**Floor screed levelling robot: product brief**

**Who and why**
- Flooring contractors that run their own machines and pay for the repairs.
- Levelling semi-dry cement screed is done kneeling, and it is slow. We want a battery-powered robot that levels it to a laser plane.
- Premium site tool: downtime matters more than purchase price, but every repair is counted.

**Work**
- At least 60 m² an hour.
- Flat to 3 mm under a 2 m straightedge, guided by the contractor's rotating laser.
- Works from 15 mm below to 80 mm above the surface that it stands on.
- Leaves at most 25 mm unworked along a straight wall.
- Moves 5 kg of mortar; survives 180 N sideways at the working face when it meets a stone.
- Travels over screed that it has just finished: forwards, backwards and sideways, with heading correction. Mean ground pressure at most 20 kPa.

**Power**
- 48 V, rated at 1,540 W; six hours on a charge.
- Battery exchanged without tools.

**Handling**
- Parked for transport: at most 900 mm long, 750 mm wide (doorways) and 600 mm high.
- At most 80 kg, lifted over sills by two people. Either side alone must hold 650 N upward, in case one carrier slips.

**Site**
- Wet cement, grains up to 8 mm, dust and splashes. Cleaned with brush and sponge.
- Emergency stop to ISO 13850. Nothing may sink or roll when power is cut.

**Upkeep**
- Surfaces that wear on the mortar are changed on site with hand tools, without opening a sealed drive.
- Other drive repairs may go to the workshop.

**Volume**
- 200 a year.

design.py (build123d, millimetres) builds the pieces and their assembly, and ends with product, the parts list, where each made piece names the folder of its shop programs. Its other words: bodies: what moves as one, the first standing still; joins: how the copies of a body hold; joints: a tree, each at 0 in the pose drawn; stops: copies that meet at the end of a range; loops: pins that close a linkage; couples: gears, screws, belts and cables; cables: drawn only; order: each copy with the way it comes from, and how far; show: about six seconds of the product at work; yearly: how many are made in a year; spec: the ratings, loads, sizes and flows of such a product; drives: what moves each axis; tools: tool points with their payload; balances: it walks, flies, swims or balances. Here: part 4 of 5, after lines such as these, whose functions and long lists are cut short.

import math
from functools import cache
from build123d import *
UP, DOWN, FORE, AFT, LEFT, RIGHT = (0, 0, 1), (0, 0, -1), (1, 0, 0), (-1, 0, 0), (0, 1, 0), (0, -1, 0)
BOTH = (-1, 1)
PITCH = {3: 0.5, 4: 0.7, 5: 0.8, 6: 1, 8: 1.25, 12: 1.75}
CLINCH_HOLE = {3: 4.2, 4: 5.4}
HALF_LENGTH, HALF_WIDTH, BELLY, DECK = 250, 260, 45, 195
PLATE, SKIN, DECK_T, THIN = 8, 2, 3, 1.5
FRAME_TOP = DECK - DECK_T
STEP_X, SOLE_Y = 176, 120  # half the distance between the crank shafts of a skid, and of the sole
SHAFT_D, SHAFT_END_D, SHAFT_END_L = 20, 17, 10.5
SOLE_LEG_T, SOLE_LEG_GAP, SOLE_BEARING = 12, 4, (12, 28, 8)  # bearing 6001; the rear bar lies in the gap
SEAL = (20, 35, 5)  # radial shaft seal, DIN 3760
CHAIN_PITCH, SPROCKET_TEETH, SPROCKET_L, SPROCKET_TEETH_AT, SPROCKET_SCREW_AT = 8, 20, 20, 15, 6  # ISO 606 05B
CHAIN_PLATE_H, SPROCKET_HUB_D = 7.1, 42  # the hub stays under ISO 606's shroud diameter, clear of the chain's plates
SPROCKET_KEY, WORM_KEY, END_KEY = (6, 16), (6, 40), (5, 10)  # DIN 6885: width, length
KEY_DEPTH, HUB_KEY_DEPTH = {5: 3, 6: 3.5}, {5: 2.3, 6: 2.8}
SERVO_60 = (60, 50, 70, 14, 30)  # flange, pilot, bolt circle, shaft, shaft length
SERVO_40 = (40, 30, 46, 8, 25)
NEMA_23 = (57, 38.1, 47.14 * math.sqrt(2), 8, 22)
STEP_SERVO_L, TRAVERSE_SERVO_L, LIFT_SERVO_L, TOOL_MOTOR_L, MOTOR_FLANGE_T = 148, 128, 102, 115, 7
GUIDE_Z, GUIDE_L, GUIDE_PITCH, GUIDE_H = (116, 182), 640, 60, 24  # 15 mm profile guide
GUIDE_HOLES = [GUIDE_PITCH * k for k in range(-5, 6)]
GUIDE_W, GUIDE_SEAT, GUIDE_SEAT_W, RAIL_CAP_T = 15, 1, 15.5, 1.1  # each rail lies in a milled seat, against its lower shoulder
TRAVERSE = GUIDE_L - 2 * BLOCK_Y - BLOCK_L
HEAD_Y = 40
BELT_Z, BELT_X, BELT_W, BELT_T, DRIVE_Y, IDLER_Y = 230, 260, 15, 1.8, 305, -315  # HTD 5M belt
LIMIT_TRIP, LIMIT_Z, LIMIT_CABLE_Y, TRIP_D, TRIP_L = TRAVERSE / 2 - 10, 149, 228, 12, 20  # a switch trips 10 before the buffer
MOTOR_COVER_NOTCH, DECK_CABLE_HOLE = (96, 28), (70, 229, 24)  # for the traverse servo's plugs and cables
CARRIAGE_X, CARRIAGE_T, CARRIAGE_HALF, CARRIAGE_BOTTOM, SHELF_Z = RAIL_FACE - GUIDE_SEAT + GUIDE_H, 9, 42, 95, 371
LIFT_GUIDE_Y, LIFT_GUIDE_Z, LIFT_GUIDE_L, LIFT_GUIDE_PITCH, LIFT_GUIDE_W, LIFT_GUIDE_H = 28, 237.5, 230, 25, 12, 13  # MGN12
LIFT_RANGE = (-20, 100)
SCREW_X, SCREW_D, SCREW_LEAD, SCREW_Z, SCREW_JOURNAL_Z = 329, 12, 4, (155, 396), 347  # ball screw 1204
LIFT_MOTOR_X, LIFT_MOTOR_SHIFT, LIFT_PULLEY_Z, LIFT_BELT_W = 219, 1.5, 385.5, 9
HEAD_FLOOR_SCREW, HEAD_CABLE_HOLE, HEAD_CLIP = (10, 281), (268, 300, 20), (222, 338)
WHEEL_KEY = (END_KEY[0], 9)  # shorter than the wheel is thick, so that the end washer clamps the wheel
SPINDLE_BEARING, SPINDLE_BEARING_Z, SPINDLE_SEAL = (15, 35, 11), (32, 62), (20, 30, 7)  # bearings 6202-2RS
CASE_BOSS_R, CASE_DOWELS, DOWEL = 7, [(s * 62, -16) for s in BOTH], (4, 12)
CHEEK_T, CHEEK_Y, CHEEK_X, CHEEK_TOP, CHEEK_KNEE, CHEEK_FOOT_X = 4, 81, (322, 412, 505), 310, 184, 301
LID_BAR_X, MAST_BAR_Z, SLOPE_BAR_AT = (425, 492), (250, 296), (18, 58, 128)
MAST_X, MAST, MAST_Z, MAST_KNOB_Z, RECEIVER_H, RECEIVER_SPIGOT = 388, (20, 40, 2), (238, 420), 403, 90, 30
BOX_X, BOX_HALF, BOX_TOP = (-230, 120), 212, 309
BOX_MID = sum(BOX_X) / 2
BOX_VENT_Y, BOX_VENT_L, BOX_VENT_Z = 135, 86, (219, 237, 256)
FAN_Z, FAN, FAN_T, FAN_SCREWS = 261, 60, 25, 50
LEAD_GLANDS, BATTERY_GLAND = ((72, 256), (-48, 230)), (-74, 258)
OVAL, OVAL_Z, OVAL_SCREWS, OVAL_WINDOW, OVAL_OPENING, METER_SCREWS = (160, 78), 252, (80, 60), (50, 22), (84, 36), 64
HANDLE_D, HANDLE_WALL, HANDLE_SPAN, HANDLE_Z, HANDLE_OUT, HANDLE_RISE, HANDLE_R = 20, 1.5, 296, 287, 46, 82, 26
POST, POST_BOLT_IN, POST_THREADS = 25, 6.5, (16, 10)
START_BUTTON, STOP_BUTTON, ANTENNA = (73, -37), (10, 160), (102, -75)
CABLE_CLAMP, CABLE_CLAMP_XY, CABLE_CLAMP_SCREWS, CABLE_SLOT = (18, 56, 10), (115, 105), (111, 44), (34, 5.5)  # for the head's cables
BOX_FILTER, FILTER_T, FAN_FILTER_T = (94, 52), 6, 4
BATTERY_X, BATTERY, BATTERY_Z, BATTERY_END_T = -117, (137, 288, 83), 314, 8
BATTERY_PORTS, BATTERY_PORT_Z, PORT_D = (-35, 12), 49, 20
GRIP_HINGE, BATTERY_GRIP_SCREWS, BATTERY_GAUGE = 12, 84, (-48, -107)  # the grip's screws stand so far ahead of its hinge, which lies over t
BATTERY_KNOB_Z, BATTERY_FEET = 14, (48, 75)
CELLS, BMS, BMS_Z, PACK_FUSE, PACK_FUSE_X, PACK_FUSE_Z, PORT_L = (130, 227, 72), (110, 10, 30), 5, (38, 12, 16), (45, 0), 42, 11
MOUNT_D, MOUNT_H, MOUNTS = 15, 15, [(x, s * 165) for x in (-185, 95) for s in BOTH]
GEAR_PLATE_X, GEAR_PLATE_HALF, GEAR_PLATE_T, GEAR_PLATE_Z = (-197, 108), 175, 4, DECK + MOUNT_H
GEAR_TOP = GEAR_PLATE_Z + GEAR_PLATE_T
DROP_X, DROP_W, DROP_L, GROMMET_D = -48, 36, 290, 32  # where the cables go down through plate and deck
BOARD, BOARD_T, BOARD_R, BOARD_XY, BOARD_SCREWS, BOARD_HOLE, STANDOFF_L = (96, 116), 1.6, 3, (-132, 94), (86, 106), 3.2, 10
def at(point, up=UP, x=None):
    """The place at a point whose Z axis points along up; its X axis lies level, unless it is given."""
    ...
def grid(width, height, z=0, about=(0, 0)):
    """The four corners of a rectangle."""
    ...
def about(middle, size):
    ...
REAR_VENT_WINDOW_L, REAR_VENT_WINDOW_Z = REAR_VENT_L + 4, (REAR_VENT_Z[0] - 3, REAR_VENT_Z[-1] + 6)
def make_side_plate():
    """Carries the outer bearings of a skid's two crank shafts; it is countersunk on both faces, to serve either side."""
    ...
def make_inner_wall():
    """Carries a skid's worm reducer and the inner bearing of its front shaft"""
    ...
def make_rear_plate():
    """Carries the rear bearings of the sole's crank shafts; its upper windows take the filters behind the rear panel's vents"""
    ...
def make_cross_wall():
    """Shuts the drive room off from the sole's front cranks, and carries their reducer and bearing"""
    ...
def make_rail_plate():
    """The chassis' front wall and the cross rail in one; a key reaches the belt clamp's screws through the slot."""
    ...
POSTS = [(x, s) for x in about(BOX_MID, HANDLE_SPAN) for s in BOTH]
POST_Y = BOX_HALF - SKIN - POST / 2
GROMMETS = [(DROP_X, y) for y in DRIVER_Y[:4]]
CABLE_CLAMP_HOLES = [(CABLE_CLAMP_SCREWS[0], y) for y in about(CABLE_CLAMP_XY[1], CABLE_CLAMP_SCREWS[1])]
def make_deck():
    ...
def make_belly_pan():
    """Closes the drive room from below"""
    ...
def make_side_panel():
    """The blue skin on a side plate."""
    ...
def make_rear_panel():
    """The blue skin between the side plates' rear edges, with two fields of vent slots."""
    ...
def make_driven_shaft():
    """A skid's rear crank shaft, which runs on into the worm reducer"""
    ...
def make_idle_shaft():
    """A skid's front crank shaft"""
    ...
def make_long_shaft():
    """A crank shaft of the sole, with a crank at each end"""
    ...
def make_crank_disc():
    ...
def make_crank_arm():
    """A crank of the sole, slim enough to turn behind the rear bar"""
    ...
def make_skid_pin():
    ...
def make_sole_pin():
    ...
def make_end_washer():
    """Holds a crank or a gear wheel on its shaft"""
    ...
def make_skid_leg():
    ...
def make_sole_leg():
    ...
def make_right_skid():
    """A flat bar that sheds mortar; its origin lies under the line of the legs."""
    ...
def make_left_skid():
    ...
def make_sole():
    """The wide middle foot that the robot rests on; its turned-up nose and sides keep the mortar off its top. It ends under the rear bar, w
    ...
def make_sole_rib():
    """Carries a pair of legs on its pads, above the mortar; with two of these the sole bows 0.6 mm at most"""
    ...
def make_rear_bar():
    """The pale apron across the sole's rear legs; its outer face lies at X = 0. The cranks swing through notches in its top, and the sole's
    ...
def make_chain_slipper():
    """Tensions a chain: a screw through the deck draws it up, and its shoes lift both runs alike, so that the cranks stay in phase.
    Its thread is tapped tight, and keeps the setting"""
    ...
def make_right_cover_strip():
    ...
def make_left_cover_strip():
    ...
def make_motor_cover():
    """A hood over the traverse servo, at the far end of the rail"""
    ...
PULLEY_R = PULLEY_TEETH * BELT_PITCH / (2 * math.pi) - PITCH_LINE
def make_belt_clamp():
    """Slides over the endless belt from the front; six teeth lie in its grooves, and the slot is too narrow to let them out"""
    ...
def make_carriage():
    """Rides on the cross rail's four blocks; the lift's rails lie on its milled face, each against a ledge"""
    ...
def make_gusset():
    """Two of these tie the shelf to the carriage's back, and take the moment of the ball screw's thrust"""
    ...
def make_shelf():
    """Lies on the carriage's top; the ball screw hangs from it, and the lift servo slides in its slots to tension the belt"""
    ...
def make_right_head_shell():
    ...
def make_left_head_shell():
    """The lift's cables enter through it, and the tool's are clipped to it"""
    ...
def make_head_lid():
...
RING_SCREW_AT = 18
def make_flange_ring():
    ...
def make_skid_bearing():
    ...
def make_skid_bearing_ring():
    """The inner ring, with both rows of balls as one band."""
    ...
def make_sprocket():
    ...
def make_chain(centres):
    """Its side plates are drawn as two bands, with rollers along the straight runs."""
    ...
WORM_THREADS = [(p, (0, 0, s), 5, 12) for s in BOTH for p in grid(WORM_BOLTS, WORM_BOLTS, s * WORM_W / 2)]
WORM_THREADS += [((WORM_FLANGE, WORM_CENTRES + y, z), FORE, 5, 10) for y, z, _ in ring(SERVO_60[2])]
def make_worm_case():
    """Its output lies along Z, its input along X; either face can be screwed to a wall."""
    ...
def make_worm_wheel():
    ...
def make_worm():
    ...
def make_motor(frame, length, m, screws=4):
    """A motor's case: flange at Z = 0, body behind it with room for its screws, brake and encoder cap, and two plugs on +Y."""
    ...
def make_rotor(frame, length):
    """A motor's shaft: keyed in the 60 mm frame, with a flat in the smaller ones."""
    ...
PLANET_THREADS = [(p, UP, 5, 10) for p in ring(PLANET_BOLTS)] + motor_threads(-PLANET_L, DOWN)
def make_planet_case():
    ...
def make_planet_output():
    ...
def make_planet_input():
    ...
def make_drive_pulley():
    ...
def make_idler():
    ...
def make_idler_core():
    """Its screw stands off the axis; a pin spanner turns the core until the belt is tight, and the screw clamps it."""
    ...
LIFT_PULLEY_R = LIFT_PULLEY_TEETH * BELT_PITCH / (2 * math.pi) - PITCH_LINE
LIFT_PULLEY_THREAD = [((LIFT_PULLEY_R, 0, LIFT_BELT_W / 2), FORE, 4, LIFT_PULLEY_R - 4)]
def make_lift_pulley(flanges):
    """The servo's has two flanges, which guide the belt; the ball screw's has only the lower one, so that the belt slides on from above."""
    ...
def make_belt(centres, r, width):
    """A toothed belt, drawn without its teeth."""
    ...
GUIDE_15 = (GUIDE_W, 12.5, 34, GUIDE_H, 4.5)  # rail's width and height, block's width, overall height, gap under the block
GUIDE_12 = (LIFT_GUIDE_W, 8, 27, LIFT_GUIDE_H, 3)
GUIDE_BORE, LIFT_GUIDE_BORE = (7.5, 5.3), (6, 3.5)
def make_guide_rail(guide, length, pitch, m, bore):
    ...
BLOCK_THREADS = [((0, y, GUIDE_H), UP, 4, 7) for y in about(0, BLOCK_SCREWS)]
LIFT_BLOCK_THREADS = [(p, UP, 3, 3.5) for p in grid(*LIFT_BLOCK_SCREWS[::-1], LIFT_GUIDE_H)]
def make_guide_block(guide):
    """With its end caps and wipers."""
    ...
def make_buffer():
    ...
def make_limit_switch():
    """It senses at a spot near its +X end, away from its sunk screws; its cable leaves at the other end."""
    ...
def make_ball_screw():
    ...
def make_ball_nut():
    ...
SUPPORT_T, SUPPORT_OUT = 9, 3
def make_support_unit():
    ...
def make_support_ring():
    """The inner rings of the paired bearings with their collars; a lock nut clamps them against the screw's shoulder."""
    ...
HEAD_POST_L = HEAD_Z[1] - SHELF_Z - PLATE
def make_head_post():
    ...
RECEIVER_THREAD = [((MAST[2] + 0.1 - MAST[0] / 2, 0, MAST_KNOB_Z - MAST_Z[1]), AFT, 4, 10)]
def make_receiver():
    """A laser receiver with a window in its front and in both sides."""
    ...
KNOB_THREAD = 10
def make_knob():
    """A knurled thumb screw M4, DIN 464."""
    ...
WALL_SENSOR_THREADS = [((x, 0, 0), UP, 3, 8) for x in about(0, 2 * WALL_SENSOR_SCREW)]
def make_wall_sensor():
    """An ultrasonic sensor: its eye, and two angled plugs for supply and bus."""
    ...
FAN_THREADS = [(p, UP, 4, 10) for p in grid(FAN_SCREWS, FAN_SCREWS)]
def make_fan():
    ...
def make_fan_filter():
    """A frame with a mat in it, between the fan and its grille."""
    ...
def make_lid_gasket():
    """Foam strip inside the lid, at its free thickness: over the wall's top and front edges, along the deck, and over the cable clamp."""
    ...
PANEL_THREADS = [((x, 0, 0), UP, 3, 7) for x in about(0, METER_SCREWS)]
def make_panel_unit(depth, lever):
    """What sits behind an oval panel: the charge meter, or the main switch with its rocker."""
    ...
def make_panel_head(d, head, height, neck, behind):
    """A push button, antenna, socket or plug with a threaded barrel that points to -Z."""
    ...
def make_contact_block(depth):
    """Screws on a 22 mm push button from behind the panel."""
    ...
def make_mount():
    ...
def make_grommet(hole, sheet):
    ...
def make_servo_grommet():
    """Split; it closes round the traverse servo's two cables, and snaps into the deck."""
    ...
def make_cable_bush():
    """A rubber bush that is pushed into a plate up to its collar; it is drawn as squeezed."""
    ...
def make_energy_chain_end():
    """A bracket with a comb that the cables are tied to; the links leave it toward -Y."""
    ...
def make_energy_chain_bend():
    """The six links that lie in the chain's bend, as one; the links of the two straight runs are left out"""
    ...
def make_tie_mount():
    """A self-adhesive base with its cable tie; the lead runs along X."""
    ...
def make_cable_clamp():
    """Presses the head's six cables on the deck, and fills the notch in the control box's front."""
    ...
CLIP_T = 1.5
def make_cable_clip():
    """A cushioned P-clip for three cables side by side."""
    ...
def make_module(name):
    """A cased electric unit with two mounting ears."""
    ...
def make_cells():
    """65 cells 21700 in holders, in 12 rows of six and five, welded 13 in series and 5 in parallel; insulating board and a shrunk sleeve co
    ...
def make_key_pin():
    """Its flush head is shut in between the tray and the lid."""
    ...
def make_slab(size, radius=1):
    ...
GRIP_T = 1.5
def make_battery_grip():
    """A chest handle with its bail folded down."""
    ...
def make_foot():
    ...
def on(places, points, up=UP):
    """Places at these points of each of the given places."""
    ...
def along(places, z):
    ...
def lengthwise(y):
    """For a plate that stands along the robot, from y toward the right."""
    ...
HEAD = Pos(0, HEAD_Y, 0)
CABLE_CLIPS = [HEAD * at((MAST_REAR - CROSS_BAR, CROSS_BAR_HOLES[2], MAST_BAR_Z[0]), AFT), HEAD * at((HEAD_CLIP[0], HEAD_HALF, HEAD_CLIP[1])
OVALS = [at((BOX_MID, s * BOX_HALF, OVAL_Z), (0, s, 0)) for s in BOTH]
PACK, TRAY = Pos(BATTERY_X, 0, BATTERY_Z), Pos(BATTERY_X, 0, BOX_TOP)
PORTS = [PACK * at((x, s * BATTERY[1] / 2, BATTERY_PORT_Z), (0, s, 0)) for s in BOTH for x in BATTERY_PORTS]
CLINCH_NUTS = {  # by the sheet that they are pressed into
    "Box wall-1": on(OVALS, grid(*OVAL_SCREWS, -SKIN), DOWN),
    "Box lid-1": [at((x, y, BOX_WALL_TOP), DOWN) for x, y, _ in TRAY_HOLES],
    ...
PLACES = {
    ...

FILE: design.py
    "Cheek screw": [HEAD * at((x, s * (CHEEK_Y + CHEEK_T), z), (0, s, 0)) for x, z in CHEEK_HOLES for s in BOTH],
    "Cross bar": [HEAD * at((x, 0, z), way, LEFT) for x, z, way in CROSS_BARS],
    "Tool cover": [HEAD],
    "Tool cover screw": on([HEAD], TOOL_COVER_SCREWS, SLOPE_UP),
    "Mast": [HEAD * Pos(MAST_X, 0, 0)],
    "Mast screw": on([HEAD], [(MAST_REAR + MAST[2], 0, z) for z in MAST_BAR_Z], FORE),
    "Cable clip": CABLE_CLIPS,
    "Clip screw": along(CABLE_CLIPS, CLIP_T),
    "Laser receiver": [HEAD * Pos(MAST_X, 0, MAST_Z[1])],
    "Thumb screw": on([HEAD], [(MAST_REAR, 0, MAST_KNOB_Z)], AFT) + on([PACK], [(TRAY_FRONT, s * BATTERY_END_Y, BATTERY_KNOB_Z) for s in BOTH], FORE),
    # Control box
    "Box wall": [Pos()],
    "Box lid": [Pos()],
    "Lid gasket": [Pos()],
    "Box lid screw": [Pos(x, s * POST_Y, BOX_TOP) for x, s in POSTS],
    "Post": [Pos(x, s * POST_Y, DECK) * Rot(0, 0, 90 - 90 * s) for x, s in POSTS],
    "Post bolt": [at((x, s * (POST_Y - POST_BOLT_IN), FRAME_TOP), DOWN) for x, s in POSTS],
    "Handle": [Pos(BOX_MID, s * BOX_HALF, HANDLE_Z) * Rot(0, 0, 90 + 90 * s) for s in BOTH],
    "Handle plug": [at((x, s * BOX_HALF, HANDLE_Z), (0, s, 0)) for x, s in POSTS],
    "Handle bolt": [at((x, s * (POST_Y - POST / 2), HANDLE_Z), (0, -s, 0)) for x, s in POSTS],
    "Oval panel": OVALS,
    "Oval screw": on(OVALS, OVAL_HOLES),
    "Clinch nut": [place for places in CLINCH_NUTS.values() for place in places],
    "Charge meter": OVALS[:1],
    "Main switch": OVALS[1:],
    "Panel screw": on(OVALS, [(x, 0, SKIN) for x in about(0, METER_SCREWS)]),
    "Fan": [at((BOX_X[0] + SKIN + FAN_FILTER_T, 0, FAN_Z), AFT)],
    "Fan filter": [at((BOX_X[0] + SKIN, 0, FAN_Z), FORE)],
    "Fan screw": [at(p, AFT) for p in FAN_HOLES],
    "Box filter": [at((BOX_X[0] + SKIN, s * BOX_VENT_Y, BOX_VENT_Z[1]), FORE) for s in BOTH],
    "Lead gland": [at((BOX_X[0], *p), AFT) for p in LEAD_GLANDS],
    "Battery gland": [at((BOX_X[0], *BATTERY_GLAND), AFT)],
    "Small lock nut": [at((BOX_X[0] + SKIN, *p), FORE) for p in LEAD_GLANDS] + [at((*ANTENNA, BOX_WALL_TOP), DOWN)],
    "Large lock nut": [at((BOX_X[0] + SKIN, *BATTERY_GLAND), FORE)],
    "Start button": [Pos(*START_BUTTON, BOX_TOP)],
    "Start contact block": [Pos(*START_BUTTON, BOX_WALL_TOP)],
    "Stop button": [Pos(*STOP_BUTTON, BOX_TOP)],
    "Stop contact block": [Pos(*STOP_BUTTON, BOX_WALL_TOP)],
    "Antenna": [Pos(*ANTENNA, BOX_TOP)],
    "Deck grommet": [Pos(*p, FRAME_TOP) for p in GROMMETS],
    "Servo grommet": [Pos(*DECK_CABLE_HOLE[:2], FRAME_TOP)],
    "Cable clamp": [Pos(*CABLE_CLAMP_XY, DECK)],
    "Cable clamp screw": [Pos(*p, DECK + CABLE_CLAMP[2]) for p in CABLE_CLAMP_HOLES],
    "Rubber mount": [Pos(*p, DECK) for p in MOUNTS],
    "Mount screw": [Pos(*p, GEAR_TOP) for p in MOUNTS],
    "Electronics plate": [Pos(0, 0, GEAR_PLATE_Z)],
    **MODULE_PLACES,
    "Module screw": MODULE_SCREWS,
    "Board standoff": [Pos(*p) for p in grid(*BOARD_SCREWS, GEAR_PLATE_Z, BOARD_XY)],
    "Controller board": [Pos(*BOARD_XY, GEAR_PLATE_Z + STANDOFF_L)],
    "Board screw": [Pos(*p) for p in grid(*BOARD_SCREWS, GEAR_PLATE_Z + STANDOFF_L + BOARD_T, BOARD_XY)],
    # Battery
    "Battery tray": [TRAY],
    "Key pin": on([TRAY], KEY_PINS),
    "Tray screw": [Pos(x, y, BOX_TOP + SKIN) for x, y, _ in TRAY_HOLES],
    "Battery hood": [PACK],
    "Battery floor": [PACK],
    "Battery end": [PACK * lengthwise(s * BATTERY_END_Y + BATTERY_END_T / 2) for s in BOTH],
    "Battery screw": on([PACK], BATTERY_FLOOR_SCREWS, DOWN) + [PACK * at((s * BATTERY_HALF, y, z), (s, 0, 0)) for s, y, z in BATTERY_SIDE_SCREWS],
    "Cell block": along([PACK], CELLS_Z[0]),
    "Cell cradle": [PACK * Rot(0, 0, turn) for turn in (180, 0)],
    "Protection board": on([PACK], [(0, -BULKHEAD_Y[1] - BMS[1] / 2, BMS_Z)]),
    **{name: on([PACK], [(x, BULKHEAD_Y[1] + PACK_FUSE[1] / 2, PACK_FUSE_Z)]) for name, x in zip(("Pack fuse", "Charge fuse"), PACK_FUSE_X)},
    "Key switch": PORTS[:1],
    "Battery plug": PORTS[1:2],
    "Charging socket": PORTS[2:3],
    "Battery vent": PORTS[3:],
    "Battery grip": on([PACK], [(GRIP_HINGE, 0, BATTERY[2])]),
    "Grip screw": on([PACK], [(x, y, z + GRIP_T) for x, y, z in BATTERY_GRIP_HOLES]),
    "Battery gauge": on([PACK], [(*BATTERY_GAUGE, BATTERY[2])]),
    "Battery foot": on([PACK], grid(2 * BATTERY_FEET[0], 2 * BATTERY_FEET[1])),
}

CAP, BUTTON, FLUSH, GRUB = "ISO4762", "ISO7380", "ISO10642", "ISO4026"
SCREWS = {  # A2 stainless; all but those of covers and in plastics go in with thread locker
    "Wall screw": (CAP, 4, 16), "Rear screw": (FLUSH, 4, 16), "Side screw": (FLUSH, 4, 16), "Front screw": (BUTTON, 4, 16),
    "Deck screw": (BUTTON, 4, 12), "Pan screw": (BUTTON, 4, 10), "Skin screw": (BUTTON, 4, 10), "Servo screw": (CAP, 5, 16),
    "Reducer screw": (BUTTON, 5, 16), "Flush reducer screw": (FLUSH, 5, 16), "Flange screw": (CAP, 6, 16), "Ring set screw": (GRUB, 4, 4),
    "Sprocket set screw": (GRUB, 5, 8), "Slipper screw": (BUTTON, 6, 45), "Switch screw": (CAP, 3, 12), "End screw": (FLUSH, 5, 12),
    "Hub screw": (BUTTON, 8, 12), "Skid screw": (FLUSH, 4, 16), "Sole screw": (FLUSH, 4, 20), "Rear bar screw": (BUTTON, 4, 20),
    "Wall sensor screw": (BUTTON, 3, 8), "Guide screw": (CAP, 4, 14), "Buffer screw": (BUTTON, 3, 14), "Pulley set screw": (GRUB, 4, 6),
    "Idler screw": (CAP, 5, 20), "Clip screw": (BUTTON, 4, 10), "Clamp screw": (FLUSH, 4, 30), "Strip screw": (BUTTON, 4, 10),
    "Carriage screw": (FLUSH, 4, 14), "Gusset screw": (FLUSH, 4, 16), "Trip screw": (GRUB, TRIP_D, TRIP_L), "Lift rail screw": (CAP, 3, 10),
    "Bracket screw": (FLUSH, 4, 16), "Ball nut screw": (CAP, 4, 16), "Support screw": (CAP, 3, 16), "Shelf screw": (CAP, 4, 16),
    "Lift servo screw": (CAP, 4, 20), "Head floor screw": (BUTTON, 4, 10), "Head shell screw": (BUTTON, 4, 10), "Head lid screw": (FLUSH, 4, 10),
    "Case screw": (CAP, 4, 14), "Lid screw": (FLUSH, 4, 14), "Housing screw": (CAP, 4, 12), "Shroud screw": (BUTTON, 4, 8),
    "Pinion set screw": (GRUB, 4, 5), "Tool motor screw": (CAP, 4, 12), "Cheek screw": (BUTTON, 4, 12), "Tool cover screw": (BUTTON, 4, 10),
    "Mast screw": (CAP, 4, 12), "Box lid screw": (BUTTON, 4, 10), "Post bolt": (CAP, 6, 16), "Handle bolt": (CAP, 8, 40),
    "Oval screw": (BUTTON, 4, 8), "Panel screw": (BUTTON, 3, 8), "Fan screw": (BUTTON, 4, 12), "Mount screw": (BUTTON, 4, 10),
    "Module screw": (BUTTON, 4, 6), "Board screw": (BUTTON, 3, 8), "Tray screw": (BUTTON, 4, 8), "Battery screw": (BUTTON, 3, 8),
    "Grip screw": (BUTTON, 4, 6), "Cable clamp screw": (BUTTON, 4, 16), "Energy chain screw": (FLUSH, 4, 8),
}


def copies(name, piece=None):
    """All copies of a piece, in their places; a screw comes from the list above."""
    piece = piece or make_screw(*SCREWS[name])
    return [place * piece for place in PLACES[name]]


if __name__ == "__main__":
    assembly = Compound(children=[
        *copies("Side plate", make_side_plate()),  # Side plate
        *copies("Inner wall", make_inner_wall()),  # Inner wall
        *copies("Rear plate", make_rear_plate()),  # Rear plate
        *copies("Cross wall", make_cross_wall()),  # Cross wall
        *copies("Rail plate", make_rail_plate()),  # Rail plate
        *copies("Deck", make_deck()),  # Deck
        *copies("Belly pan", make_belly_pan()),  # Belly pan
        *copies("Side panel", make_side_panel()),  # Side panel
        *copies("Rear panel", make_rear_panel()),  # Rear panel
        *copies("Chassis filter", make_slab((REAR_VENT_WINDOW_L - 1, REAR_VENT_WINDOW_Z[1] - REAR_VENT_WINDOW_Z[0] - 1, FILTER_T), 4)),  # Chassis filter
        *copies("Wall screw"),  # Wall screw
        *copies("Rear screw"),  # Rear screw
        *copies("Side screw"),  # Side screw
        *copies("Front screw"),  # Front screw
        *copies("Deck screw"),  # Deck screw
        *copies("Pan screw"),  # Pan screw
        *copies("Skin screw"),  # Skin screw
        *copies("Worm reducer", make_worm_case()),  # Worm reducer
        *copies("Worm wheel", make_worm_wheel()),  # Worm wheel
        *copies("Worm", make_worm()),  # Worm
        *copies("Step servo", make_motor(SERVO_60, STEP_SERVO_L, 5)),  # Step servo
        *copies("Step servo shaft", make_rotor(SERVO_60, STEP_SERVO_L)),  # Step servo shaft
        *copies("Servo screw"),  # Servo screw
        *copies("Reducer screw"),  # Reducer screw
        *copies("Flush reducer screw"),  # Flush reducer screw
        *copies("Flange bearing", make_flange_bearing()),  # Flange bearing
        *copies("Flange bearing ring", make_flange_ring()),  # Flange bearing ring
        *copies("Flange screw"),  # Flange screw
        *copies("Ring set screw"),  # Ring set screw
        *copies("Shaft seal", make_tube(*SEAL)),  # Shaft seal
        *copies("Driven shaft", make_driven_shaft()),  # Driven shaft
        *copies("Idle shaft", make_idle_shaft()),  # Idle shaft
        *copies("Long shaft", make_long_shaft()),  # Long shaft
        *copies("Sprocket", make_sprocket()),  # Sprocket
        *copies("Sprocket key", make_key(*SPROCKET_KEY)),  # Sprocket key
        *copies("Sprocket set screw"),  # Sprocket set screw
        *copies("Worm key", make_key(*WORM_KEY)),  # Worm key
        *copies("Step chain", make_chain(2 * STEP_X)),  # Step chain
        *copies("Sole chain", make_chain(2 * SOLE_Y)),  # Sole chain
        *copies("Chain slipper", make_chain_slipper()),  # Chain slipper
        *copies("Slipper screw"),  # Slipper screw
        *copies("Limit switch", make_limit_switch()),  # Limit switch
        *copies("Switch grommet", make_cable_bush()),  # Switch grommet
        *copies("Tie mount", make_tie_mount()),  # Tie mount
        *copies("Switch screw"),  # Switch screw
        *copies("Crank disc", make_crank_disc()),  # Crank disc
        *copies("Crank arm", make_crank_arm()),  # Crank arm
        *copies("Skid pin", make_skid_pin()),  # Skid pin
        *copies("Sole pin", make_sole_pin()),  # Sole pin
        *copies("End key", make_key(*END_KEY)),  # End key
        *copies("End washer", make_end_washer()),  # End washer
        *copies("End screw"),  # End screw
        *copies("Skid leg", make_skid_leg()),  # Skid leg
        *copies("Sole leg", make_sole_leg()),  # Sole leg
        *copies("Skid bearing", make_skid_bearing()),  # Skid bearing
        *copies("Skid bearing ring", make_skid_bearing_ring()),  # Skid bearing ring
        *copies("Sole bearing", make_tube(17.2, *SOLE_BEARING[1:])),  # Sole bearing
        *copies("Sole bearing ring", make_tube(SOLE_BEARING[0], 17.1, SOLE_BEARING[2])),  # Sole bearing ring
        *copies("Hub screw"),  # Hub screw
        *copies("Right skid", make_right_skid()),  # Right skid
        *copies("Left skid", make_left_skid()),  # Left skid
        *copies("Skid screw"),  # Skid screw
        *copies("Sole", make_sole()),  # Sole
        *copies("Sole rib", make_sole_rib()),  # Sole rib
        *copies("Sole screw"),  # Sole screw
        *copies("Rear bar", make_rear_bar()),  # Rear bar
        *copies("Rear bar screw"),  # Rear bar screw
        *copies("Wall sensor", make_wall_sensor()),  # Wall sensor
        *copies("Wall sensor screw"),  # Wall sensor screw
        *copies("Guide rail", make_guide_rail(GUIDE_15, GUIDE_L, GUIDE_PITCH, 4, GUIDE_BORE)),  # Guide rail
        *copies("Guide screw"),  # Guide screw
        *copies("Rail cap", make_tube(0, GUIDE_BORE[0], RAIL_CAP_T)),  # Rail cap
        *copies("Guide block", make_guide_block(GUIDE_15)),  # Guide block
        *copies("Buffer", make_buffer()),  # Buffer
        *copies("Buffer screw"),  # Buffer screw
        *copies("Planetary reducer", make_planet_case()),  # Planetary reducer
        *copies("Planet carrier", make_planet_output()),  # Planet carrier
        *copies("Sun shaft", make_planet_input()),  # Sun shaft
        *copies("Traverse servo", make_motor(SERVO_60, TRAVERSE_SERVO_L, 5)),  # Traverse servo
        *copies("Traverse servo shaft", make_rotor(SERVO_60, TRAVERSE_SERVO_L)),  # Traverse servo shaft
        *copies("Drive pulley", make_drive_pulley()),  # Drive pulley
        *copies("Pulley set screw"),  # Pulley set screw
        *copies("Idler", make_idler()),  # Idler
        *copies("Idler core", make_idler_core()),  # Idler core
        *copies("Idler screw"),  # Idler screw
        *copies("Traverse belt", make_belt(DRIVE_Y - IDLER_Y, PULLEY_R, BELT_W)),  # Traverse belt
        *copies("Belt clamp", make_belt_clamp()),  # Belt clamp
        *copies("Clamp screw"),  # Clamp screw
        *copies("Right cover strip", make_right_cover_strip()),  # Right cover strip
        *copies("Left cover strip", make_left_cover_strip()),  # Left cover strip
        *copies("Strip screw"),  # Strip screw
        *copies("Motor cover", make_motor_cover()),  # Motor cover
        *copies("Energy chain end", make_energy_chain_end()),  # Energy chain end
        *copies("Energy chain bend", make_energy_chain_bend()),  # Energy chain bend
        *copies("Energy chain screw"),  # Energy chain screw
        *copies("Carriage", make_carriage()),  # Carriage
        *copies("Carriage screw"),  # Carriage screw
        *copies("Gusset", make_gusset()),  # Gusset
        *copies("Gusset screw"),  # Gusset screw
        *copies("Trip screw"),  # Trip screw
        *copies("Trip nut", make_nut(TRIP_D, 18, 6)),  # Trip nut
        *copies("Lift rail", make_guide_rail(GUIDE_12, LIFT_GUIDE_L, LIFT_GUIDE_PITCH, 3, LIFT_GUIDE_BORE)),  # Lift rail
        *copies("Lift rail screw"),  # Lift rail screw
        *copies("Lift block", make_guide_block(GUIDE_12)),  # Lift block
        *copies("Slide plate", make_slide_plate()),  # Slide plate
        *copies("Slide screw", make_slide_screw()),  # Slide screw
        *copies("Nut bracket", make_nut_bracket()),  # Nut bracket
        *copies("Bracket screw"),  # Bracket screw
        *copies("Ball screw", make_ball_screw()),  # Ball screw
        *copies("Ball nut", make_ball_nut()),  # Ball nut
        *copies("Ball nut screw"),  # Ball nut screw
        *copies("Support unit", make_support_unit()),  # Support unit
        *copies("Support ring", make_support_ring()),  # Support ring
        *copies("Support nut", make_nut(8, 14, 6)),  # Support nut
        *copies("Support screw"),  # Support screw
        *copies("Shelf", make_shelf()),  # Shelf
        *copies("Shelf screw"),  # Shelf screw
        *copies("Lift servo", make_motor(SERVO_40, LIFT_SERVO_L, 4, 2)),  # Lift servo
        *copies("Lift servo shaft", make_rotor(SERVO_40, LIFT_SERVO_L)),  # Lift servo shaft
        *copies("Lift servo screw"),  # Lift servo screw
        *copies("Lift servo nut", make_nut(4, 7, 3.2)),  # Lift servo nut
        *copies("Lift pulley", make_lift_pulley(2)),  # Lift pulley
        *copies("Driven lift pulley", make_lift_pulley(1)),  # Driven lift pulley
        *copies("Lift belt", make_belt(SCREW_X - LIFT_MOTOR_X, LIFT_PULLEY_R, LIFT_BELT_W)),  # Lift belt
        *copies("Head floor", make_head_floor()),  # Head floor
        *copies("Head floor screw"),  # Head floor screw
        *copies("Right head shell", make_right_head_shell()),  # Right head shell
        *copies("Left head shell", make_left_head_shell()),  # Left head shell
        *copies("Head shell screw"),  # Head shell screw
        *copies("Head grommet", make_grommet(HEAD_CABLE_HOLE[2], SKIN)),  # Head grommet
        *copies("Head post", make_head_post()),  # Head post
        *copies("Head lid", make_head_lid()),  # Head lid
        *copies("Head lid screw"),  # Head lid screw
        *copies("Gear case", make_gear_case()),  # Gear case
        *copies("Gear lid", make_gear_lid()),  # Gear lid
        *copies("Case screw"),  # Case screw
        *copies("Case dowel", make_tube(0, *DOWEL)),  # Case dowel
        *copies("Lid screw"),  # Lid screw
        *copies("Spindle housing", make_spindle_housing()),  # Spindle housing
        *copies("Housing screw"),  # Housing screw
        *copies("Spindle seal", make_tube(*SPINDLE_SEAL)),  # Spindle seal
        *copies("Spindle bearing", make_tube(21.5, *SPINDLE_BEARING[1:])),  # Spindle bearing
        *copies("Spindle bearing ring", make_tube(SPINDLE_BEARING[0], 21.4, SPINDLE_BEARING[2])),  # Spindle bearing ring
        *copies("Outer spacer", make_outer_spacer()),  # Outer spacer
        *copies("Inner spacer", make_inner_spacer()),  # Inner spacer
        *copies("Wheel collar", make_wheel_collar()),  # Wheel collar
        *copies("Spindle", make_spindle()),  # Spindle
        *copies("Gear wheel", make_gear_wheel()),  # Gear wheel
        *copies("Spindle key", make_key(*WHEEL_KEY)),  # Spindle key
        *copies("Disc", make_disc()),  # Disc
        *copies("Left paddle", make_left_paddle()),  # Left paddle
        *copies("Right paddle", make_right_paddle()),  # Right paddle
        *copies("Disc screw", make_disc_screw()),  # Disc screw
        *copies("Tool shroud", make_tool_shroud()),  # Tool shroud
        *copies("Shroud screw"),  # Shroud screw
        *copies("Pinion", make_pinion()),  # Pinion
        *copies("Pinion set screw"),  # Pinion set screw
        *copies("Tool motor", make_motor(NEMA_23, TOOL_MOTOR_L, 4)),  # Tool motor
        *copies("Tool motor shaft", make_rotor(NEMA_23, TOOL_MOTOR_L)),  # Tool motor shaft
        *copies("Tool motor screw"),  # Tool motor screw
        *copies("Cheek", make_cheek()),  # Cheek
        *copies("Cheek screw"),  # Cheek screw
        *copies("Cross bar", make_cross_bar()),  # Cross bar
        *copies("Tool cover", make_tool_cover()),  # Tool cover
        *copies("Tool cover screw"),  # Tool cover screw
        *copies("Mast", make_mast()),  # Mast
        *copies("Mast screw"),  # Mast screw
        *copies("Cable clip", make_cable_clip()),  # Cable clip
        *copies("Clip screw"),  # Clip screw
        *copies("Laser receiver", make_receiver()),  # Laser receiver
        *copies("Thumb screw", make_knob()),  # Thumb screw
        *copies("Box wall", make_box_wall()),  # Box wall
        *copies("Box lid", make_box_lid()),  # Box lid
        *copies("Lid gasket", make_lid_gasket()),  # Lid gasket
        *copies("Box lid screw"),  # Box lid screw
        *copies("Post", make_post()),  # Post
        *copies("Post bolt"),  # Post bolt
        *copies("Handle", make_handle()),  # Handle
        *copies("Handle plug", make_handle_plug()),  # Handle plug
        *copies("Handle bolt"),  # Handle bolt
        *copies("Oval panel", make_oval_panel()),  # Oval panel
        *copies("Oval screw"),  # Oval screw
        *copies("Clinch nut", make_clinch_nut()),  # Clinch nut
        *copies("Charge meter", make_panel_unit(20, False)),  # Charge meter
        *copies("Main switch", make_panel_unit(30, True)),  # Main switch
        *copies("Panel screw"),  # Panel screw
        *copies("Fan", make_fan()),  # Fan
        *copies("Fan filter", make_fan_filter()),  # Fan filter
        *copies("Fan screw"),  # Fan screw
        *copies("Box filter", make_slab((*BOX_FILTER, FILTER_T))),  # Box filter
        *copies("Lead gland", make_gland(12, 15, 22)),  # Lead gland
        *copies("Battery gland", make_gland(16, 19, 25)),  # Battery gland
        *copies("Small lock nut", make_nut(12, 18, 6)),  # Small lock nut
        *copies("Large lock nut", make_nut(16, 22, 6)),  # Large lock nut
        *copies("Start button", make_panel_head(22, 30, 7, 0, 12)),  # Start button
        *copies("Start contact block", make_contact_block(22)),  # Start contact block
        *copies("Stop button", make_panel_head(22, 40, 32, 18, 12)),  # Stop button
        *copies("Stop contact block", make_contact_block(40)),  # Stop contact block
        *copies("Antenna", make_panel_head(12, 22, 6, 0, 10)),  # Antenna
        *copies("Deck grommet", make_grommet(GROMMET_D, DECK_T)),  # Deck grommet
        *copies("Servo grommet", make_servo_grommet()),  # Servo grommet
        *copies("Cable clamp", make_cable_clamp()),  # Cable clamp
        *copies("Cable clamp screw"),  # Cable clamp screw
        *copies("Rubber mount", make_mount()),  # Rubber mount
        *copies("Mount screw"),  # Mount screw
        *copies("Electronics plate", make_electronics_plate()),  # Electronics plate
        *copies("Driver", make_module("Driver")),  # Driver
        *copies("Converter", make_module("Converter")),  # Converter
        *copies("Radio receiver", make_module("Radio receiver")),  # Radio receiver
        *copies("Tilt sensor", make_module("Tilt sensor")),  # Tilt sensor
        *copies("Fuse holder", make_module("Fuse holder")),  # Fuse holder
        *copies("Contactor", make_module("Contactor")),  # Contactor
        *copies("Terminal block", make_module("Terminal block")),  # Terminal block
        *copies("Module screw"),  # Module screw
        *copies("Board standoff", make_tube(3, CLINCH_HOLE[3], STANDOFF_L)),  # Board standoff
        *copies("Controller board", make_controller_board()),  # Controller board
        *copies("Board screw"),  # Board screw
        *copies("Battery tray", make_battery_tray()),  # Battery tray
        *copies("Key pin", make_key_pin()),  # Key pin
        *copies("Tray screw"),  # Tray screw
        *copies("Battery hood", make_battery_hood()),  # Battery hood
        *copies("Battery floor", make_battery_floor()),  # Battery floor
        *copies("Battery end", make_battery_end()),  # Battery end
        *copies("Battery screw"),  # Battery screw

        *copies("Cell block", make_cells()),  # Cell block
        *copies("Cell cradle", make_cell_cradle()),  # Cell cradle
        *copies("Protection board", make_slab(BMS)),  # Protection board
        *copies("Pack fuse", make_slab(PACK_FUSE)),  # Pack fuse
        *copies("Charge fuse", make_slab(PACK_FUSE)),  # Charge fuse
        *copies("Key switch", make_panel_head(PORT_D, 26, 7, 0, PORT_L)),  # Key switch
        *copies("Battery plug", make_panel_head(PORT_D, 24, 22, 0, PORT_L)),  # Battery plug
        *copies("Charging socket", make_panel_head(PORT_D, 56, 56, 0, PORT_L)),  # Charging socket
        *copies("Battery vent", make_panel_head(PORT_D, 24, 5, 0, PORT_L)),  # Battery vent
        *copies("Battery grip", make_battery_grip()),  # Battery grip
        *copies("Grip screw"),  # Grip screw
        *copies("Battery gauge", make_slab((16, 36, 2), 5)),  # Battery gauge
        *copies("Battery foot", make_foot()),  # Battery foot
    ])


# ---------------------------------------------------------------- The product


def n(name, *numbers):
    """The names of these copies of a piece, or of all."""
    return [f"{name}-{k}" for k in numbers or range(1, len(PLACES[name]) + 1)]


def each(*names):
    return [copy for name in names for copy in n(name)]


def nth(k, *names):
    return [f"{name}-{k}" for name in names]


def batch(name, k, size):
    """The copies that belong to the k-th of several like groups."""
    return n(name, *range((k - 1) * size + 1, k * size + 1))


NUT_SHEETS = [sheet for sheet, places in CLINCH_NUTS.items() for _ in places]


def nuts_in(sheet):
    return [nut for nut, host in zip(n("Clinch nut"), NUT_SHEETS) if host == sheet]


def place_of(copy):
    name, _, number = copy.rpartition("-")
    return PLACES[name][int(number) - 1]


def rounded(vector):
    return [round(v, 4) + 0.0 for v in vector]


def origin(copy):
    return rounded(place_of(copy).position)


def axis(copy, sign=1):
    return rounded(place_of(copy).z_axis.direction * sign)


def made(material, finish, *names):
    return {name: {"folder": name.lower().replace(" ", "_"), "material": material, "finish": finish} for name in names}


def bought(what, grams, finish, material="steel", threads=(), **more):
    return {"bought": what, "grams": grams, "finish": finish, "material": material, **({"threads": list(threads)} if threads else {}), **more}


def female(threads):
    return [{"male": False, "d": m, "pitch": PITCH[m], "from": rounded(p), "to": rounded(Vector(p) - Vector(up) * depth)} for p, up, m, depth in threads]


def thread(male, d, pitch, start, end):
    return [{"male": male, "d": d, "pitch": pitch, "from": [0, 0, start], "to": [0, 0, end]}]


PLATE_ALLOY, SHEET_ALLOY, STAINLESS = "aluminium 6061-T6", "aluminium 5052-H32", "stainless steel 304"
PALE, SILVER, BLUE, TEAL, BLACK = "#e4e4e0 paint", "aluminium", "#1f5c9c paint", "#12485e paint", "black plastic"
WORM_UNIT = "worm reducer 50:1, 35 mm centres, hollow shaft 20, 35 N m, for a 60 mm servo"
PLANET_UNIT = "planetary reducer 5:1, size 60, shaft 14"
STEP_MOTOR = "servo motor 48 V 400 W 3000 rpm 1.27 N m, 60 mm, with 24 V brake and multi-turn absolute encoder"
TRAVERSE_MOTOR = "servo motor 48 V 200 W 3000 rpm 0.64 N m, 60 mm, with 24 V brake and multi-turn absolute encoder"
LIFT_MOTOR = "servo motor 48 V 100 W 3000 rpm 0.32 N m, 40 mm, with 24 V brake and absolute encoder"
BRUSHLESS = "brushless motor 48 V 250 W 3000 rpm 0.8 N m, NEMA 23, with Hall sensors"
FLANGE_UNIT = "two-bolt flange bearing unit with centring spigot 35, sealed, bore 20"
BALL_SCREW = "ball screw 1204 with flanged nut, end machined"
SKID_UNIT = "double-row angular-contact ball bearing 3001-2RS, 12 x 28 x 12"
SUPPORT_UNIT = "ball screw support unit with paired angular-contact bearings, bore 8"
IDLER_UNIT = "tensioning idler pulley HTD 5M, 20 teeth, with ball bearings on an eccentric core"
ENERGY_UNIT = "energy chain 10 x 30 inside, R 38, 410 long, with end brackets"
GUIDE_UNIT, LIFT_GUIDE_UNIT = "linear guide size 15, rail 640 with two short sealed blocks", "miniature linear guide MGN12C, rail 230 with two blocks"
START_UNIT, STOP_UNIT = "push button 22 mm, green, 24 V, with contact block", "emergency stop button 22 mm, two channels, with contact block"
PORT_THREAD = thread(True, PORT_D, 1.5, 0, -PORT_L)

PIECES = {
    **made(PLATE_ALLOY, SILVER, "Side plate", "Inner wall", "Rear plate", "Cross wall", "Rail plate", "Carriage", "Shelf", "Slide plate", "Nut bracket", "Belt clamp"),
    **made(PLATE_ALLOY, SILVER, "Skid leg", "Sole leg", "Gear case", "Gear lid", "Gusset", "Outer spacer", "Cross bar", "Post", "Battery end"),
    **made("aluminium 7075-T6", SILVER, "Crank disc", "Crank arm"),
    **made("aluminium 6063-T6", SILVER, "Mast"),
    **made(SHEET_ALLOY, SILVER, "Deck", "Belly pan", "Motor cover", "Head floor", "Head lid", "Box wall", "Box lid", "Electronics plate"),
    **made(SHEET_ALLOY, SILVER, "Right cover strip", "Left cover strip", "Battery hood", "Battery floor", "Battery tray"),
    **made(SHEET_ALLOY, PALE, "Rear bar"),
    **made(SHEET_ALLOY, BLUE, "Side panel", "Rear panel"),
    **made(SHEET_ALLOY, TEAL, "Right head shell", "Left head shell", "Cheek", "Tool cover", "Oval panel"),
    **made(STAINLESS, "stainless steel", "Right skid", "Left skid", "Sole", "Sole rib", "Left paddle", "Right paddle", "Tool shroud", "Handle plug"),
    **made(STAINLESS, "chrome", "Handle"),
    **made("stainless steel 303", "stainless steel", "Skid pin", "Sole pin", "End washer", "Spindle housing", "Inner spacer", "Wheel collar"),
    **made("stainless steel 420", "stainless steel", "Driven shaft", "Idle shaft", "Long shaft", "Spindle"),
    **made("case-hardening steel 16MnCr5", "blackened steel", "Gear wheel", "Pinion"),
    **made("wear steel 450 HB", "steel", "Disc"),
    **made("acetal (POM)", "white plastic", "Chain slipper"),
    **made("PC-ABS V0", "grey plastic", "Cell cradle"),
    **made("FR4", "green plastic", "Controller board"),
    **{name: {"bought": f"{standard} M{m}x{length}", "finish": "stainless steel"} for name, (standard, m, length) in SCREWS.items()},
    "Worm reducer": bought(WORM_UNIT, 850, "grey paint", "aluminium", female(WORM_THREADS)),
    "Worm wheel": bought(WORM_UNIT, 380, "brass", "phosphor bronze"),
    "Worm": bought(WORM_UNIT, 120, "steel"),
    "Step servo": bought(STEP_MOTOR, 1250, "black paint"),
    "Step servo shaft": bought(STEP_MOTOR, 350, "steel"),
    "Traverse servo": bought(TRAVERSE_MOTOR, 1050, "black paint"),
    "Traverse servo shaft": bought(TRAVERSE_MOTOR, 250, "steel"),
    "Lift servo": bought(LIFT_MOTOR, 560, "black paint"),
    "Lift servo shaft": bought(LIFT_MOTOR, 100, "steel"),
    "Tool motor": bought(BRUSHLESS, 1000, "black paint"),
    "Tool motor shaft": bought(BRUSHLESS, 250, "steel"),
    "Planetary reducer": bought(PLANET_UNIT, 620, SILVER, "aluminium", female(PLANET_THREADS)),
    "Planet carrier": bought(PLANET_UNIT, 200, "steel"),
    "Sun shaft": bought(PLANET_UNIT, 80, "steel"),
    "Flange bearing": bought(FLANGE_UNIT, 85, "zinc", "zinc"),
    "Flange bearing ring": bought(FLANGE_UNIT, 50, "steel", threads=female([((14, 0, RING_SCREW_AT), FORE, 4, 4)])),
    "Skid bearing": bought(SKID_UNIT, 22, "black rubber"),
    "Skid bearing ring": bought(SKID_UNIT, 9, "steel"),
    "Sole bearing": {"bought": "BEARING 6001", "finish": "black rubber"},  # this and the 6202 with seals, 2RS
    "Sole bearing ring": {"bought": "BEARING 6001"},
    "Spindle bearing": {"bought": "BEARING 6202"},
    "Spindle bearing ring": {"bought": "BEARING 6202"},
    "Shaft seal": bought("radial shaft seal 20 x 35 x 5, DIN 3760", 6, "black rubber", "rubber NBR"),
    "Spindle seal": bought("radial shaft seal 20 x 30 x 7 with dust lip, DIN 3760 AS", 5, "black rubber", "rubber NBR"),
    "Sprocket": bought("sprocket 05B, 20 teeth, hub 42, bore 20, keyway in line with a tooth gap", 170, "blackened steel", threads=female([((-SPROCKET_HUB_D / 2, 0, SPROCKET_SCREW_AT), AFT, 5, (SPROCKET_HUB_D - SHAFT_D) / 2 - HUB_KEY_DEPTH[SPROCKET_KEY[0]])])),
    "Step chain": bought("roller chain 05B, 108 links with connecting link", 170, "blackened steel"),
    "Sole chain": bought("roller chain 05B, 80 links with connecting link", 125, "blackened steel"),
    "Sprocket key": bought("parallel key DIN 6885 A 6 x 6 x 16", 4, "steel"),
    "Worm key": bought("parallel key DIN 6885 A 6 x 6 x 40", 11, "steel"),
    "End key": bought("parallel key DIN 6885 B 5 x 5 x 10", 2, "steel"),
    "Spindle key": bought("parallel key DIN 6885 B 5 x 5 x 9, cut to length", 1.8, "steel"),
    "Limit switch": bought("inductive block switch 24 V NPN, sensing at its top, range 5 mm on all metals, IP67", 15, "#e07818 plastic", "PBT-GF30"),
    "Trip nut": {"bought": "ISO4035 M12", "finish": "stainless steel"},
    "Disc screw": {"bought": f"ISO4017 M5x{DISC_SCREW_L}", "finish": "stainless steel"},
    "Lift servo nut": {"bought": "ISO4032 M4", "finish": "stainless steel"},
    "Slide screw": bought("socket cap screw M3 x 12 with captive spring washer", 1, "stainless steel", STAINLESS, thread(True, 3, 0.5, 0, -SLIDE_SCREW_L)),
    "Buffer": bought("stop buffer 28 x 12 x 8 with two sleeved holes", 6, "black rubber", "rubber NBR"),
    "Guide rail": bought(GUIDE_UNIT, 790, "steel"),
    "Rail cap": bought("press-in cap for a guide rail's M4 counterbore", 0.1, "green plastic", "acetal (POM)"),
    "Guide block": bought(GUIDE_UNIT, 90, "steel", threads=female(BLOCK_THREADS)),
    "Lift rail": bought(LIFT_GUIDE_UNIT, 150, "steel"),
    "Lift block": bought(LIFT_GUIDE_UNIT, 34, "steel", threads=female(LIFT_BLOCK_THREADS)),
    "Drive pulley": bought("timing pulley HTD 5M, 20 teeth, bore 14 with keyway", 26, SILVER, "aluminium", female([((PULLEY_R, 0, BELT_W / 2), FORE, 4, PULLEY_R - 7)])),
    "Lift pulley": bought("timing pulley HTD 5M, 16 teeth, bore 8", 13, SILVER, "aluminium", female(LIFT_PULLEY_THREAD)),
    "Driven lift pulley": bought("timing pulley HTD 5M, 16 teeth, bore 8, flanged on one side", 12, SILVER, "aluminium", female(LIFT_PULLEY_THREAD)),
    "Idler": bought(IDLER_UNIT, 28, "black paint", "aluminium"),
    "Idler core": bought(IDLER_UNIT, 24, "steel"),
    "Traverse belt": bought("steel-cord timing belt HTD 5M, 15 wide, endless, 1340 long", 85, "black rubber", "TPU"),
    "Lift belt": bought("timing belt HTD 300-5M-9", 11, "black rubber", "rubber CR"),
    "Ball screw": bought(BALL_SCREW, 170, "steel", threads=thread(True, 8, 1, LIFT_PULLEY_Z - 2, SHELF_Z + SUPPORT_OUT - 1)),
    "Ball nut": bought(BALL_SCREW, 130, "steel"),
    "Support unit": bought(SUPPORT_UNIT, 110, "blackened steel"),
    "Support ring": bought(SUPPORT_UNIT, 28, "steel"),
    "Support nut": bought("self-locking bearing lock nut M8 x 1", 7, "blackened steel", threads=thread(False, 8, 1, 0, 6)),
    "Head post": bought("hexagon spacer M4 x 20, male and female", 6, "zinc steel", threads=thread(True, 4, 0.7, 0, -6) + thread(False, 4, 0.7, HEAD_POST_L, HEAD_POST_L - 9)),
    "Case dowel": {"bought": "ISO2338 4x12"},
    "Clinch nut": {"bought": "CLINCH M4"},
    "Board standoff": {"bought": f"STANDOFF M3x{STANDOFF_L}"},
    "Battery foot": {"bought": "FOOT 10x3"},
    "Lead gland": {"bought": "GLAND M12", "finish": "chrome"},
    "Battery gland": {"bought": "GLAND M16", "finish": "chrome"},
    "Small lock nut": bought("gland lock nut M12 x 1.5", 6, "chrome", "brass", thread(False, 12, 1.5, 0, 6)),
    "Large lock nut": bought("gland lock nut M16 x 1.5", 9, "chrome", "brass", thread(False, 16, 1.5, 0, 6)),
    "Thumb screw": bought("knurled thumb screw DIN 464 M4 x 10", 8, "stainless steel", STAINLESS, thread(True, 4, 0.7, 0, -KNOB_THREAD)),
    "Head grommet": bought("rubber grommet for a 20 mm hole", 2, "black rubber", "rubber EPDM"),
    "Deck grommet": bought("rubber grommet for a 32 mm hole", 3, "black rubber", "rubber EPDM"),
    "Servo grommet": bought("split strain-relief grommet for two cables, for a 24 mm hole", 3, "black rubber", "rubber EPDM"),
    "Switch grommet": bought("push-in rubber grommet for a 9.5 mm hole", 1, "black rubber", "rubber EPDM"),
    "Energy chain end": bought(ENERGY_UNIT, 25, BLACK, "PA6-GF30"),
    "Energy chain bend": bought(ENERGY_UNIT, 50, BLACK, "PA6-GF30"),
    "Tie mount": bought("self-adhesive cable tie mount 19 x 19 with tie", 1, "white plastic", "PA6"),
    "Lid gasket": bought("self-adhesive EPDM sponge sealing strip, 3 thick, cut to length", 12, "black rubber", "foam"),
    "Key pin": bought("press-in pilot pin 4 x 9 with flush head and tapered tip", 1, "stainless steel", STAINLESS),
    "Cable clamp": bought("strain-relief clamp for six cables, with rubber insert and sleeved holes", 10, BLACK, "PA6-GF30"),
    "Cable clip": bought("cushioned P-clip for three cables, M4", 5, "black rubber", STAINLESS),
    "Box filter": bought("dust filter mat 94 x 52 x 6 with adhesive rim", 2, "dark grey plastic", "foam"),
    "Chassis filter": bought("dust filter mat 87 x 48 x 6 with adhesive rim", 2, "dark grey plastic", "foam"),
    "Rubber mount": bought("anti-vibration mount 15 x 15, M4 stud and thread", 8, "black rubber", "rubber NR", thread(True, 4, 0.7, 0, -10) + thread(False, 4, 0.7, MOUNT_H, MOUNT_H - 7)),
    "Laser receiver": bought("laser receiver 24 V 1 W, 70 mm array, RS-485", 140, SILVER, "aluminium", female(RECEIVER_THREAD)),
    "Wall sensor": bought("ultrasonic distance sensor 24 V 1 W, RS-485, IP67, with two plugs", 70, "#b8b8b8 plastic", "PBT-GF30", female(WALL_SENSOR_THREADS)),
    "Fan": bought("fan 60 x 25, 24 V 2 W, with M4 inserts", 55, BLACK, "PBT-GF30", female(FAN_THREADS)),  # it blows filtered air in, so that dust is kept out
    "Fan filter": bought("fan dust filter 60 x 60 x 4, mat in a frame with sleeved holes", 8, "dark grey plastic", "foam"),
    "Charge meter": bought("battery panel meter 48 V, with a 1 A fuse in its lead", 40, BLACK, "ABS", female(PANEL_THREADS)),
    "Main switch": bought("main rocker switch and circuit breaker 80 V DC 63 A", 80, BLACK, "PBT-GF30", female(PANEL_THREADS)),
    "Start button": bought(START_UNIT, 20, "#2fb08a plastic", "PC", thread(True, 22, 1, 0, -12)),
    "Start contact block": bought(START_UNIT, 20, BLACK, "PA6", thread(False, 22, 1, 0, -14)),
    "Stop button": bought(STOP_UNIT, 35, "red plastic", "PC", thread(True, 22, 1, 0, -12)),
    "Stop contact block": bought(STOP_UNIT, 45, BLACK, "PA6", thread(False, 22, 1, 0, -14)),
    "Antenna": bought("low-profile antenna 2.4 GHz, 22 across, M12 stud", 15, BLACK, "ASA", thread(True, 12, 1.5, 0, -10)),
    "Driver": bought("servo and brushless motor driver 48 V, 15 A, 30 A peak, CAN, with brake output and safe torque off", 260, "black paint", "aluminium"),
    "Converter": bought("DC converter 48 V to 24 V 5 A, with input fuse and current limit", 150, SILVER, "aluminium"),
    "Radio receiver": bought("radio remote receiver 2.4 GHz 5 V, serial", 25, BLACK, "ABS"),
    "Tilt sensor": bought("two-axis tilt sensor 24 V, RS-485", 45, "#e07818 plastic", "aluminium"),
    "Fuse holder": bought("fuse holder with slow fuse 58 V 40 A", 35, BLACK, "PA6"),
    "Contactor": bought("DC contactor 48 V 100 A, coil 24 V 3 W, with precharge resistor", 190, "grey plastic", "PA6"),
    "Terminal block": bought("two-pole distribution terminal block 63 A", 110, "grey plastic", "PA6"),
    "Cell block": bought("lithium-ion cell pack 13S5P 21700, 48 V 25 Ah, welded, in holders, sleeved, with balance harness", 4950, "#3f8fd0 plastic"),
    "Protection board": bought("battery protection board 13S 60 A, 100 A for 3 s, with balancing and thermistor", 110, "green plastic", "FR4"),
    "Pack fuse": bought("bolt-down fuse 58 V 50 A in an insulated holder", 20, BLACK, "PA6"),
    "Charge fuse": bought("blade fuse 58 V 15 A in an insulated holder", 10, BLACK, "PA6"),
    "Key switch": bought("key switch M20, 48 V, for the protection board's enable", 35, "chrome", "zinc", PORT_THREAD),
    "Battery plug": bought("keyed power socket M20 with plug, 48 V 60 A", 55, "chrome", "brass", PORT_THREAD),
    "Charging socket": bought("charging socket M20 with screw cap, 54.6 V 10 A", 70, "#2f7fe8 plastic", "PA6", PORT_THREAD),
    "Battery vent": bought("pressure vent plug M20", 6, BLACK, "PA6", PORT_THREAD),
    "Battery grip": bought("folding chest handle, 66 wide", 85, "stainless steel", STAINLESS),
    "Battery gauge": bought("self-adhesive charge gauge with button, 48 V", 3, "dark grey plastic", "PET"),
}
PIECES["Battery end"]["threads"] = [{"male": False, "d": PORT_D, "pitch": 1.5, "from": [x, BATTERY_PORT_Z, 0], "to": [x, BATTERY_PORT_Z, BATTERY_END_T]} for x in BATTERY_PORTS]


def crank(k):
    """What turns with the k-th crank."""
    own = nth(k, "Crank disc", "Skid pin", "Skid bearing ring") if k < 5 else nth(k - 4, "Crank arm", "Sole pin", "Sole bearing ring")
    return own + nth(k, "End key", "End washer", "End screw", "Hub screw")


def sprocket(k):
    return nth(k, "Sprocket", "Sprocket key", "Sprocket set screw")


def rings(*numbers):
    return n("Flange bearing ring", *numbers) + n("Ring set screw", *numbers)


def spindle(k):
    return nth(k, "Spindle", "Gear wheel", "Spindle key", "Inner spacer", "Wheel collar", "Disc") + nth(8 + k, "End washer", "End screw") + batch("Spindle bearing ring", k, 2) + batch("Disc screw", k, 2)


BODIES = {
    "frame": ["Cross wall-1"],
    "right crank": ["Driven shaft-1"] + crank(1) + sprocket(1) + rings(1) + nth(1, "Worm wheel", "Worm key"),
    "right front crank": ["Idle shaft-1"] + crank(2) + sprocket(2) + rings(2, 5),
    "left crank": ["Driven shaft-2"] + crank(3) + sprocket(3) + rings(3) + nth(2, "Worm wheel", "Worm key"),
    "left front crank": ["Idle shaft-2"] + crank(4) + sprocket(4) + rings(4, 6),
    "sole crank": ["Long shaft-1"] + crank(5) + crank(6) + sprocket(5) + rings(7) + nth(3, "Worm wheel", "Worm key"),
    "sole idle crank": ["Long shaft-2"] + crank(7) + crank(8) + sprocket(6) + rings(8, 9),
    **{f"{side} rotor": nth(k, "Step servo shaft", "Worm") for k, side in enumerate(("right", "left", "sole"), 1)},
    "right skid": ["Right skid-1"] + n("Skid leg", 1, 2) + n("Skid bearing", 1, 2) + batch("Skid screw", 1, 6),
    "left skid": ["Left skid-1"] + n("Skid leg", 3, 4) + n("Skid bearing", 3, 4) + batch("Skid screw", 2, 6),
    "sole": each("Sole", "Sole rib", "Sole leg", "Sole screw", "Rear bar", "Rear bar screw", "Wall sensor", "Wall sensor screw", "Sole bearing") + nuts_in("Rear bar-1"),
    "drive pulley": each("Planet carrier", "Drive pulley") + ["Pulley set screw-1"],
    "idler": ["Idler-1"],
    "traverse rotor": each("Traverse servo shaft", "Sun shaft"),
    "carriage": each(
        "Carriage", "Guide block", "Carriage screw", "Trip screw", "Trip nut", "Belt clamp", "Clamp screw", "Lift rail", "Lift rail screw", "Support unit", "Support screw",
        "Shelf", "Shelf screw", "Lift servo", "Lift servo screw", "Lift servo nut", "Lift belt", "Head floor", "Head floor screw", "Right head shell", "Left head shell", "Head shell screw",
        "Head grommet", "Gusset", "Gusset screw", "Head post", "Head lid", "Head lid screw",
    ) + batch("Buffer", 2, 4) + batch("Buffer screw", 2, 8) + ["Limit switch-3"] + batch("Switch screw", 3, 2)
    + nth(2, "Energy chain end", "Cable clip", "Clip screw") + batch("Energy chain screw", 2, 2) + nuts_in("Head floor-1") + nuts_in("Left head shell-1"),
    "chain bend": ["Energy chain bend-1"],
    "ball screw": each("Ball screw", "Support ring", "Support nut") + ["Driven lift pulley-1", "Pulley set screw-3"],
    "lift rotor": ["Lift servo shaft-1", "Lift pulley-1", "Pulley set screw-2"],
    "slide": each(
        "Slide plate", "Lift block", "Slide screw", "Nut bracket", "Bracket screw", "Ball nut", "Ball nut screw", "Gear case", "Gear lid", "Case screw", "Case dowel", "Lid screw",
        "Spindle housing", "Housing screw", "Spindle seal", "Spindle bearing", "Outer spacer", "Tool motor", "Tool motor screw", "Cheek", "Cheek screw", "Cross bar",
        "Tool cover", "Tool cover screw", "Mast", "Mast screw", "Laser receiver", "Tool shroud", "Shroud screw",
    ) + nth(1, "Thumb screw", "Cable clip", "Clip screw"),
    "left disc": spindle(1) + ["Left paddle-1"],
    "right disc": spindle(2) + ["Right paddle-1"],
    "tool rotor": each("Tool motor shaft", "Pinion", "Pinion set screw"),
}


def pairs(first, second, how):
    return [[a, b, how] for a, b in zip(first, second)]


JOINS = [
    *pairs(each("Skid pin", "Sole pin"), each("Crank disc", "Crank arm"), "press"),
    *pairs(each("Skid bearing", "Sole bearing"), each("Skid leg", "Sole leg"), "press"),
    *pairs(n("Shaft seal"), n("Side plate", 1, 1, 2, 2) + n("Rear plate", 1, 1) + ["Cross wall-1"], "press"),  # seals come 0.2 over their nominal size
    *pairs(n("Spindle seal"), n("Spindle housing"), "press"),
    *pairs(n("End screw"), [f"{name} shaft-{k}" for k in (1, 2) for name in ("Driven", "Idle")] + n("Long shaft", 1, 1, 2, 2) + n("Spindle"), "glue"),  # thread locker; the keys take the torque
    *pairs(n("Case dowel"), n("Gear case", 1, 1), "press"),
    *pairs(n("Clinch nut"), NUT_SHEETS, "press"),
    *pairs(each("Key pin", "Rail cap"), 2 * ["Battery tray-1"] + [rail for rail in n("Guide rail") for _ in GUIDE_HOLES], "press"),
    *pairs(n("Board standoff"), 4 * ["Electronics plate-1"], "press"),
    *pairs(n("Handle plug"), n("Handle", 1, 2, 1, 2), "weld"),  # TIG in the groove round the plug, dressed flush
    *pairs(n("Sole rib"), 2 * ["Sole-1"], "weld"),  # laser stitch seams along both flanks, on a flat jig
    ["Battery floor-1", "Battery hood-1", "weld"],  # TIG, tight along both sides
    *pairs(each("Battery end", "Box wall"), 2 * ["Battery hood-1"] + ["Deck-1"], "glue"),  # sealant
    *pairs(each("Protection board", "Pack fuse", "Charge fuse"), n("Cell cradle", 1, 2, 2), "glue"),  # silicone
    *pairs(n("Cell cradle"), 2 * ["Cell block-1"], "glue"),  # silicone takes up the play
    *pairs(each("Battery foot", "Tie mount", "Lid gasket"), 4 * ["Battery floor-1"] + 4 * ["Deck-1"] + ["Box lid-1"], "glue"),  # self-adhesive
    ["Battery gauge-1", "Battery hood-1", "glue"],
    *pairs(each("Box filter", "Chassis filter"), 2 * ["Box wall-1"] + 2 * ["Rear panel-1"], "glue"),
    *pairs(each("Head grommet", "Deck grommet", "Servo grommet"), ["Left head shell-1"] + 5 * ["Deck-1"], "snap"),
    *pairs(n("Switch grommet"), 2 * ["Rail plate-1"] + n("Inner wall"), "press"),
]


def hinge(name, on, copy, way=None, moves=None, **more):
    """An endless hinge on the axis of a copy."""
    return {"name": name, "type": "hinge", "on": on, "moves": moves or name, "at": origin(copy), "axis": list(way or axis(copy)), **more}


TRAVERSE_RANGE = about(-HEAD_Y, TRAVERSE)
JOINTS = [
    hinge("right step", "frame", "Driven shaft-1", LEFT, "right crank"),
    hinge("right front crank", "frame", "Idle shaft-1", LEFT),
    hinge("right skid", "right crank", "Skid bearing-1", LEFT),
    hinge("left step", "frame", "Driven shaft-2", LEFT, "left crank"),
    hinge("left front crank", "frame", "Idle shaft-2", LEFT),
    hinge("left skid", "left crank", "Skid bearing-3", LEFT),
    hinge("side step", "frame", "Long shaft-1", FORE, "sole crank"),
    hinge("sole idle crank", "frame", "Long shaft-2", FORE),
    hinge("sole", "sole crank", "Sole bearing-1", FORE),
    *[hinge(f"{side} rotor", "frame", f"Step servo shaft-{k}") for k, side in enumerate(("right", "left", "sole"), 1)],
    {"name": "traverse", "type": "slide", "on": "frame", "moves": "carriage", "at": origin("Guide block-3"), "axis": LEFT, "range": TRAVERSE_RANGE},
    hinge("drive pulley", "frame", "Drive pulley-1"),
    hinge("idler", "frame", "Idler-1"),
    hinge("traverse rotor", "frame", "Traverse servo shaft-1"),
    {"name": "chain bend", "type": "slide", "on": "frame", "moves": "chain bend", "at": origin("Energy chain bend-1"), "axis": LEFT, "range": [end / 2 for end in TRAVERSE_RANGE]},
    {"name": "lift", "type": "slide", "on": "carriage", "moves": "slide", "at": origin("Lift block-1"), "axis": UP, "range": LIFT_RANGE},
    hinge("ball screw", "carriage", "Support ring-1"),
    hinge("lift rotor", "carriage", "Lift servo shaft-1"),
    hinge("discs", "slide", "Gear wheel-1", UP, "left disc"),
    hinge("right disc", "slide", "Gear wheel-2"),
    hinge("tool rotor", "slide", "Pinion-1"),
]

STEP_AXES = (("right", "right step"), ("left", "left step"), ("sole", "side step"))
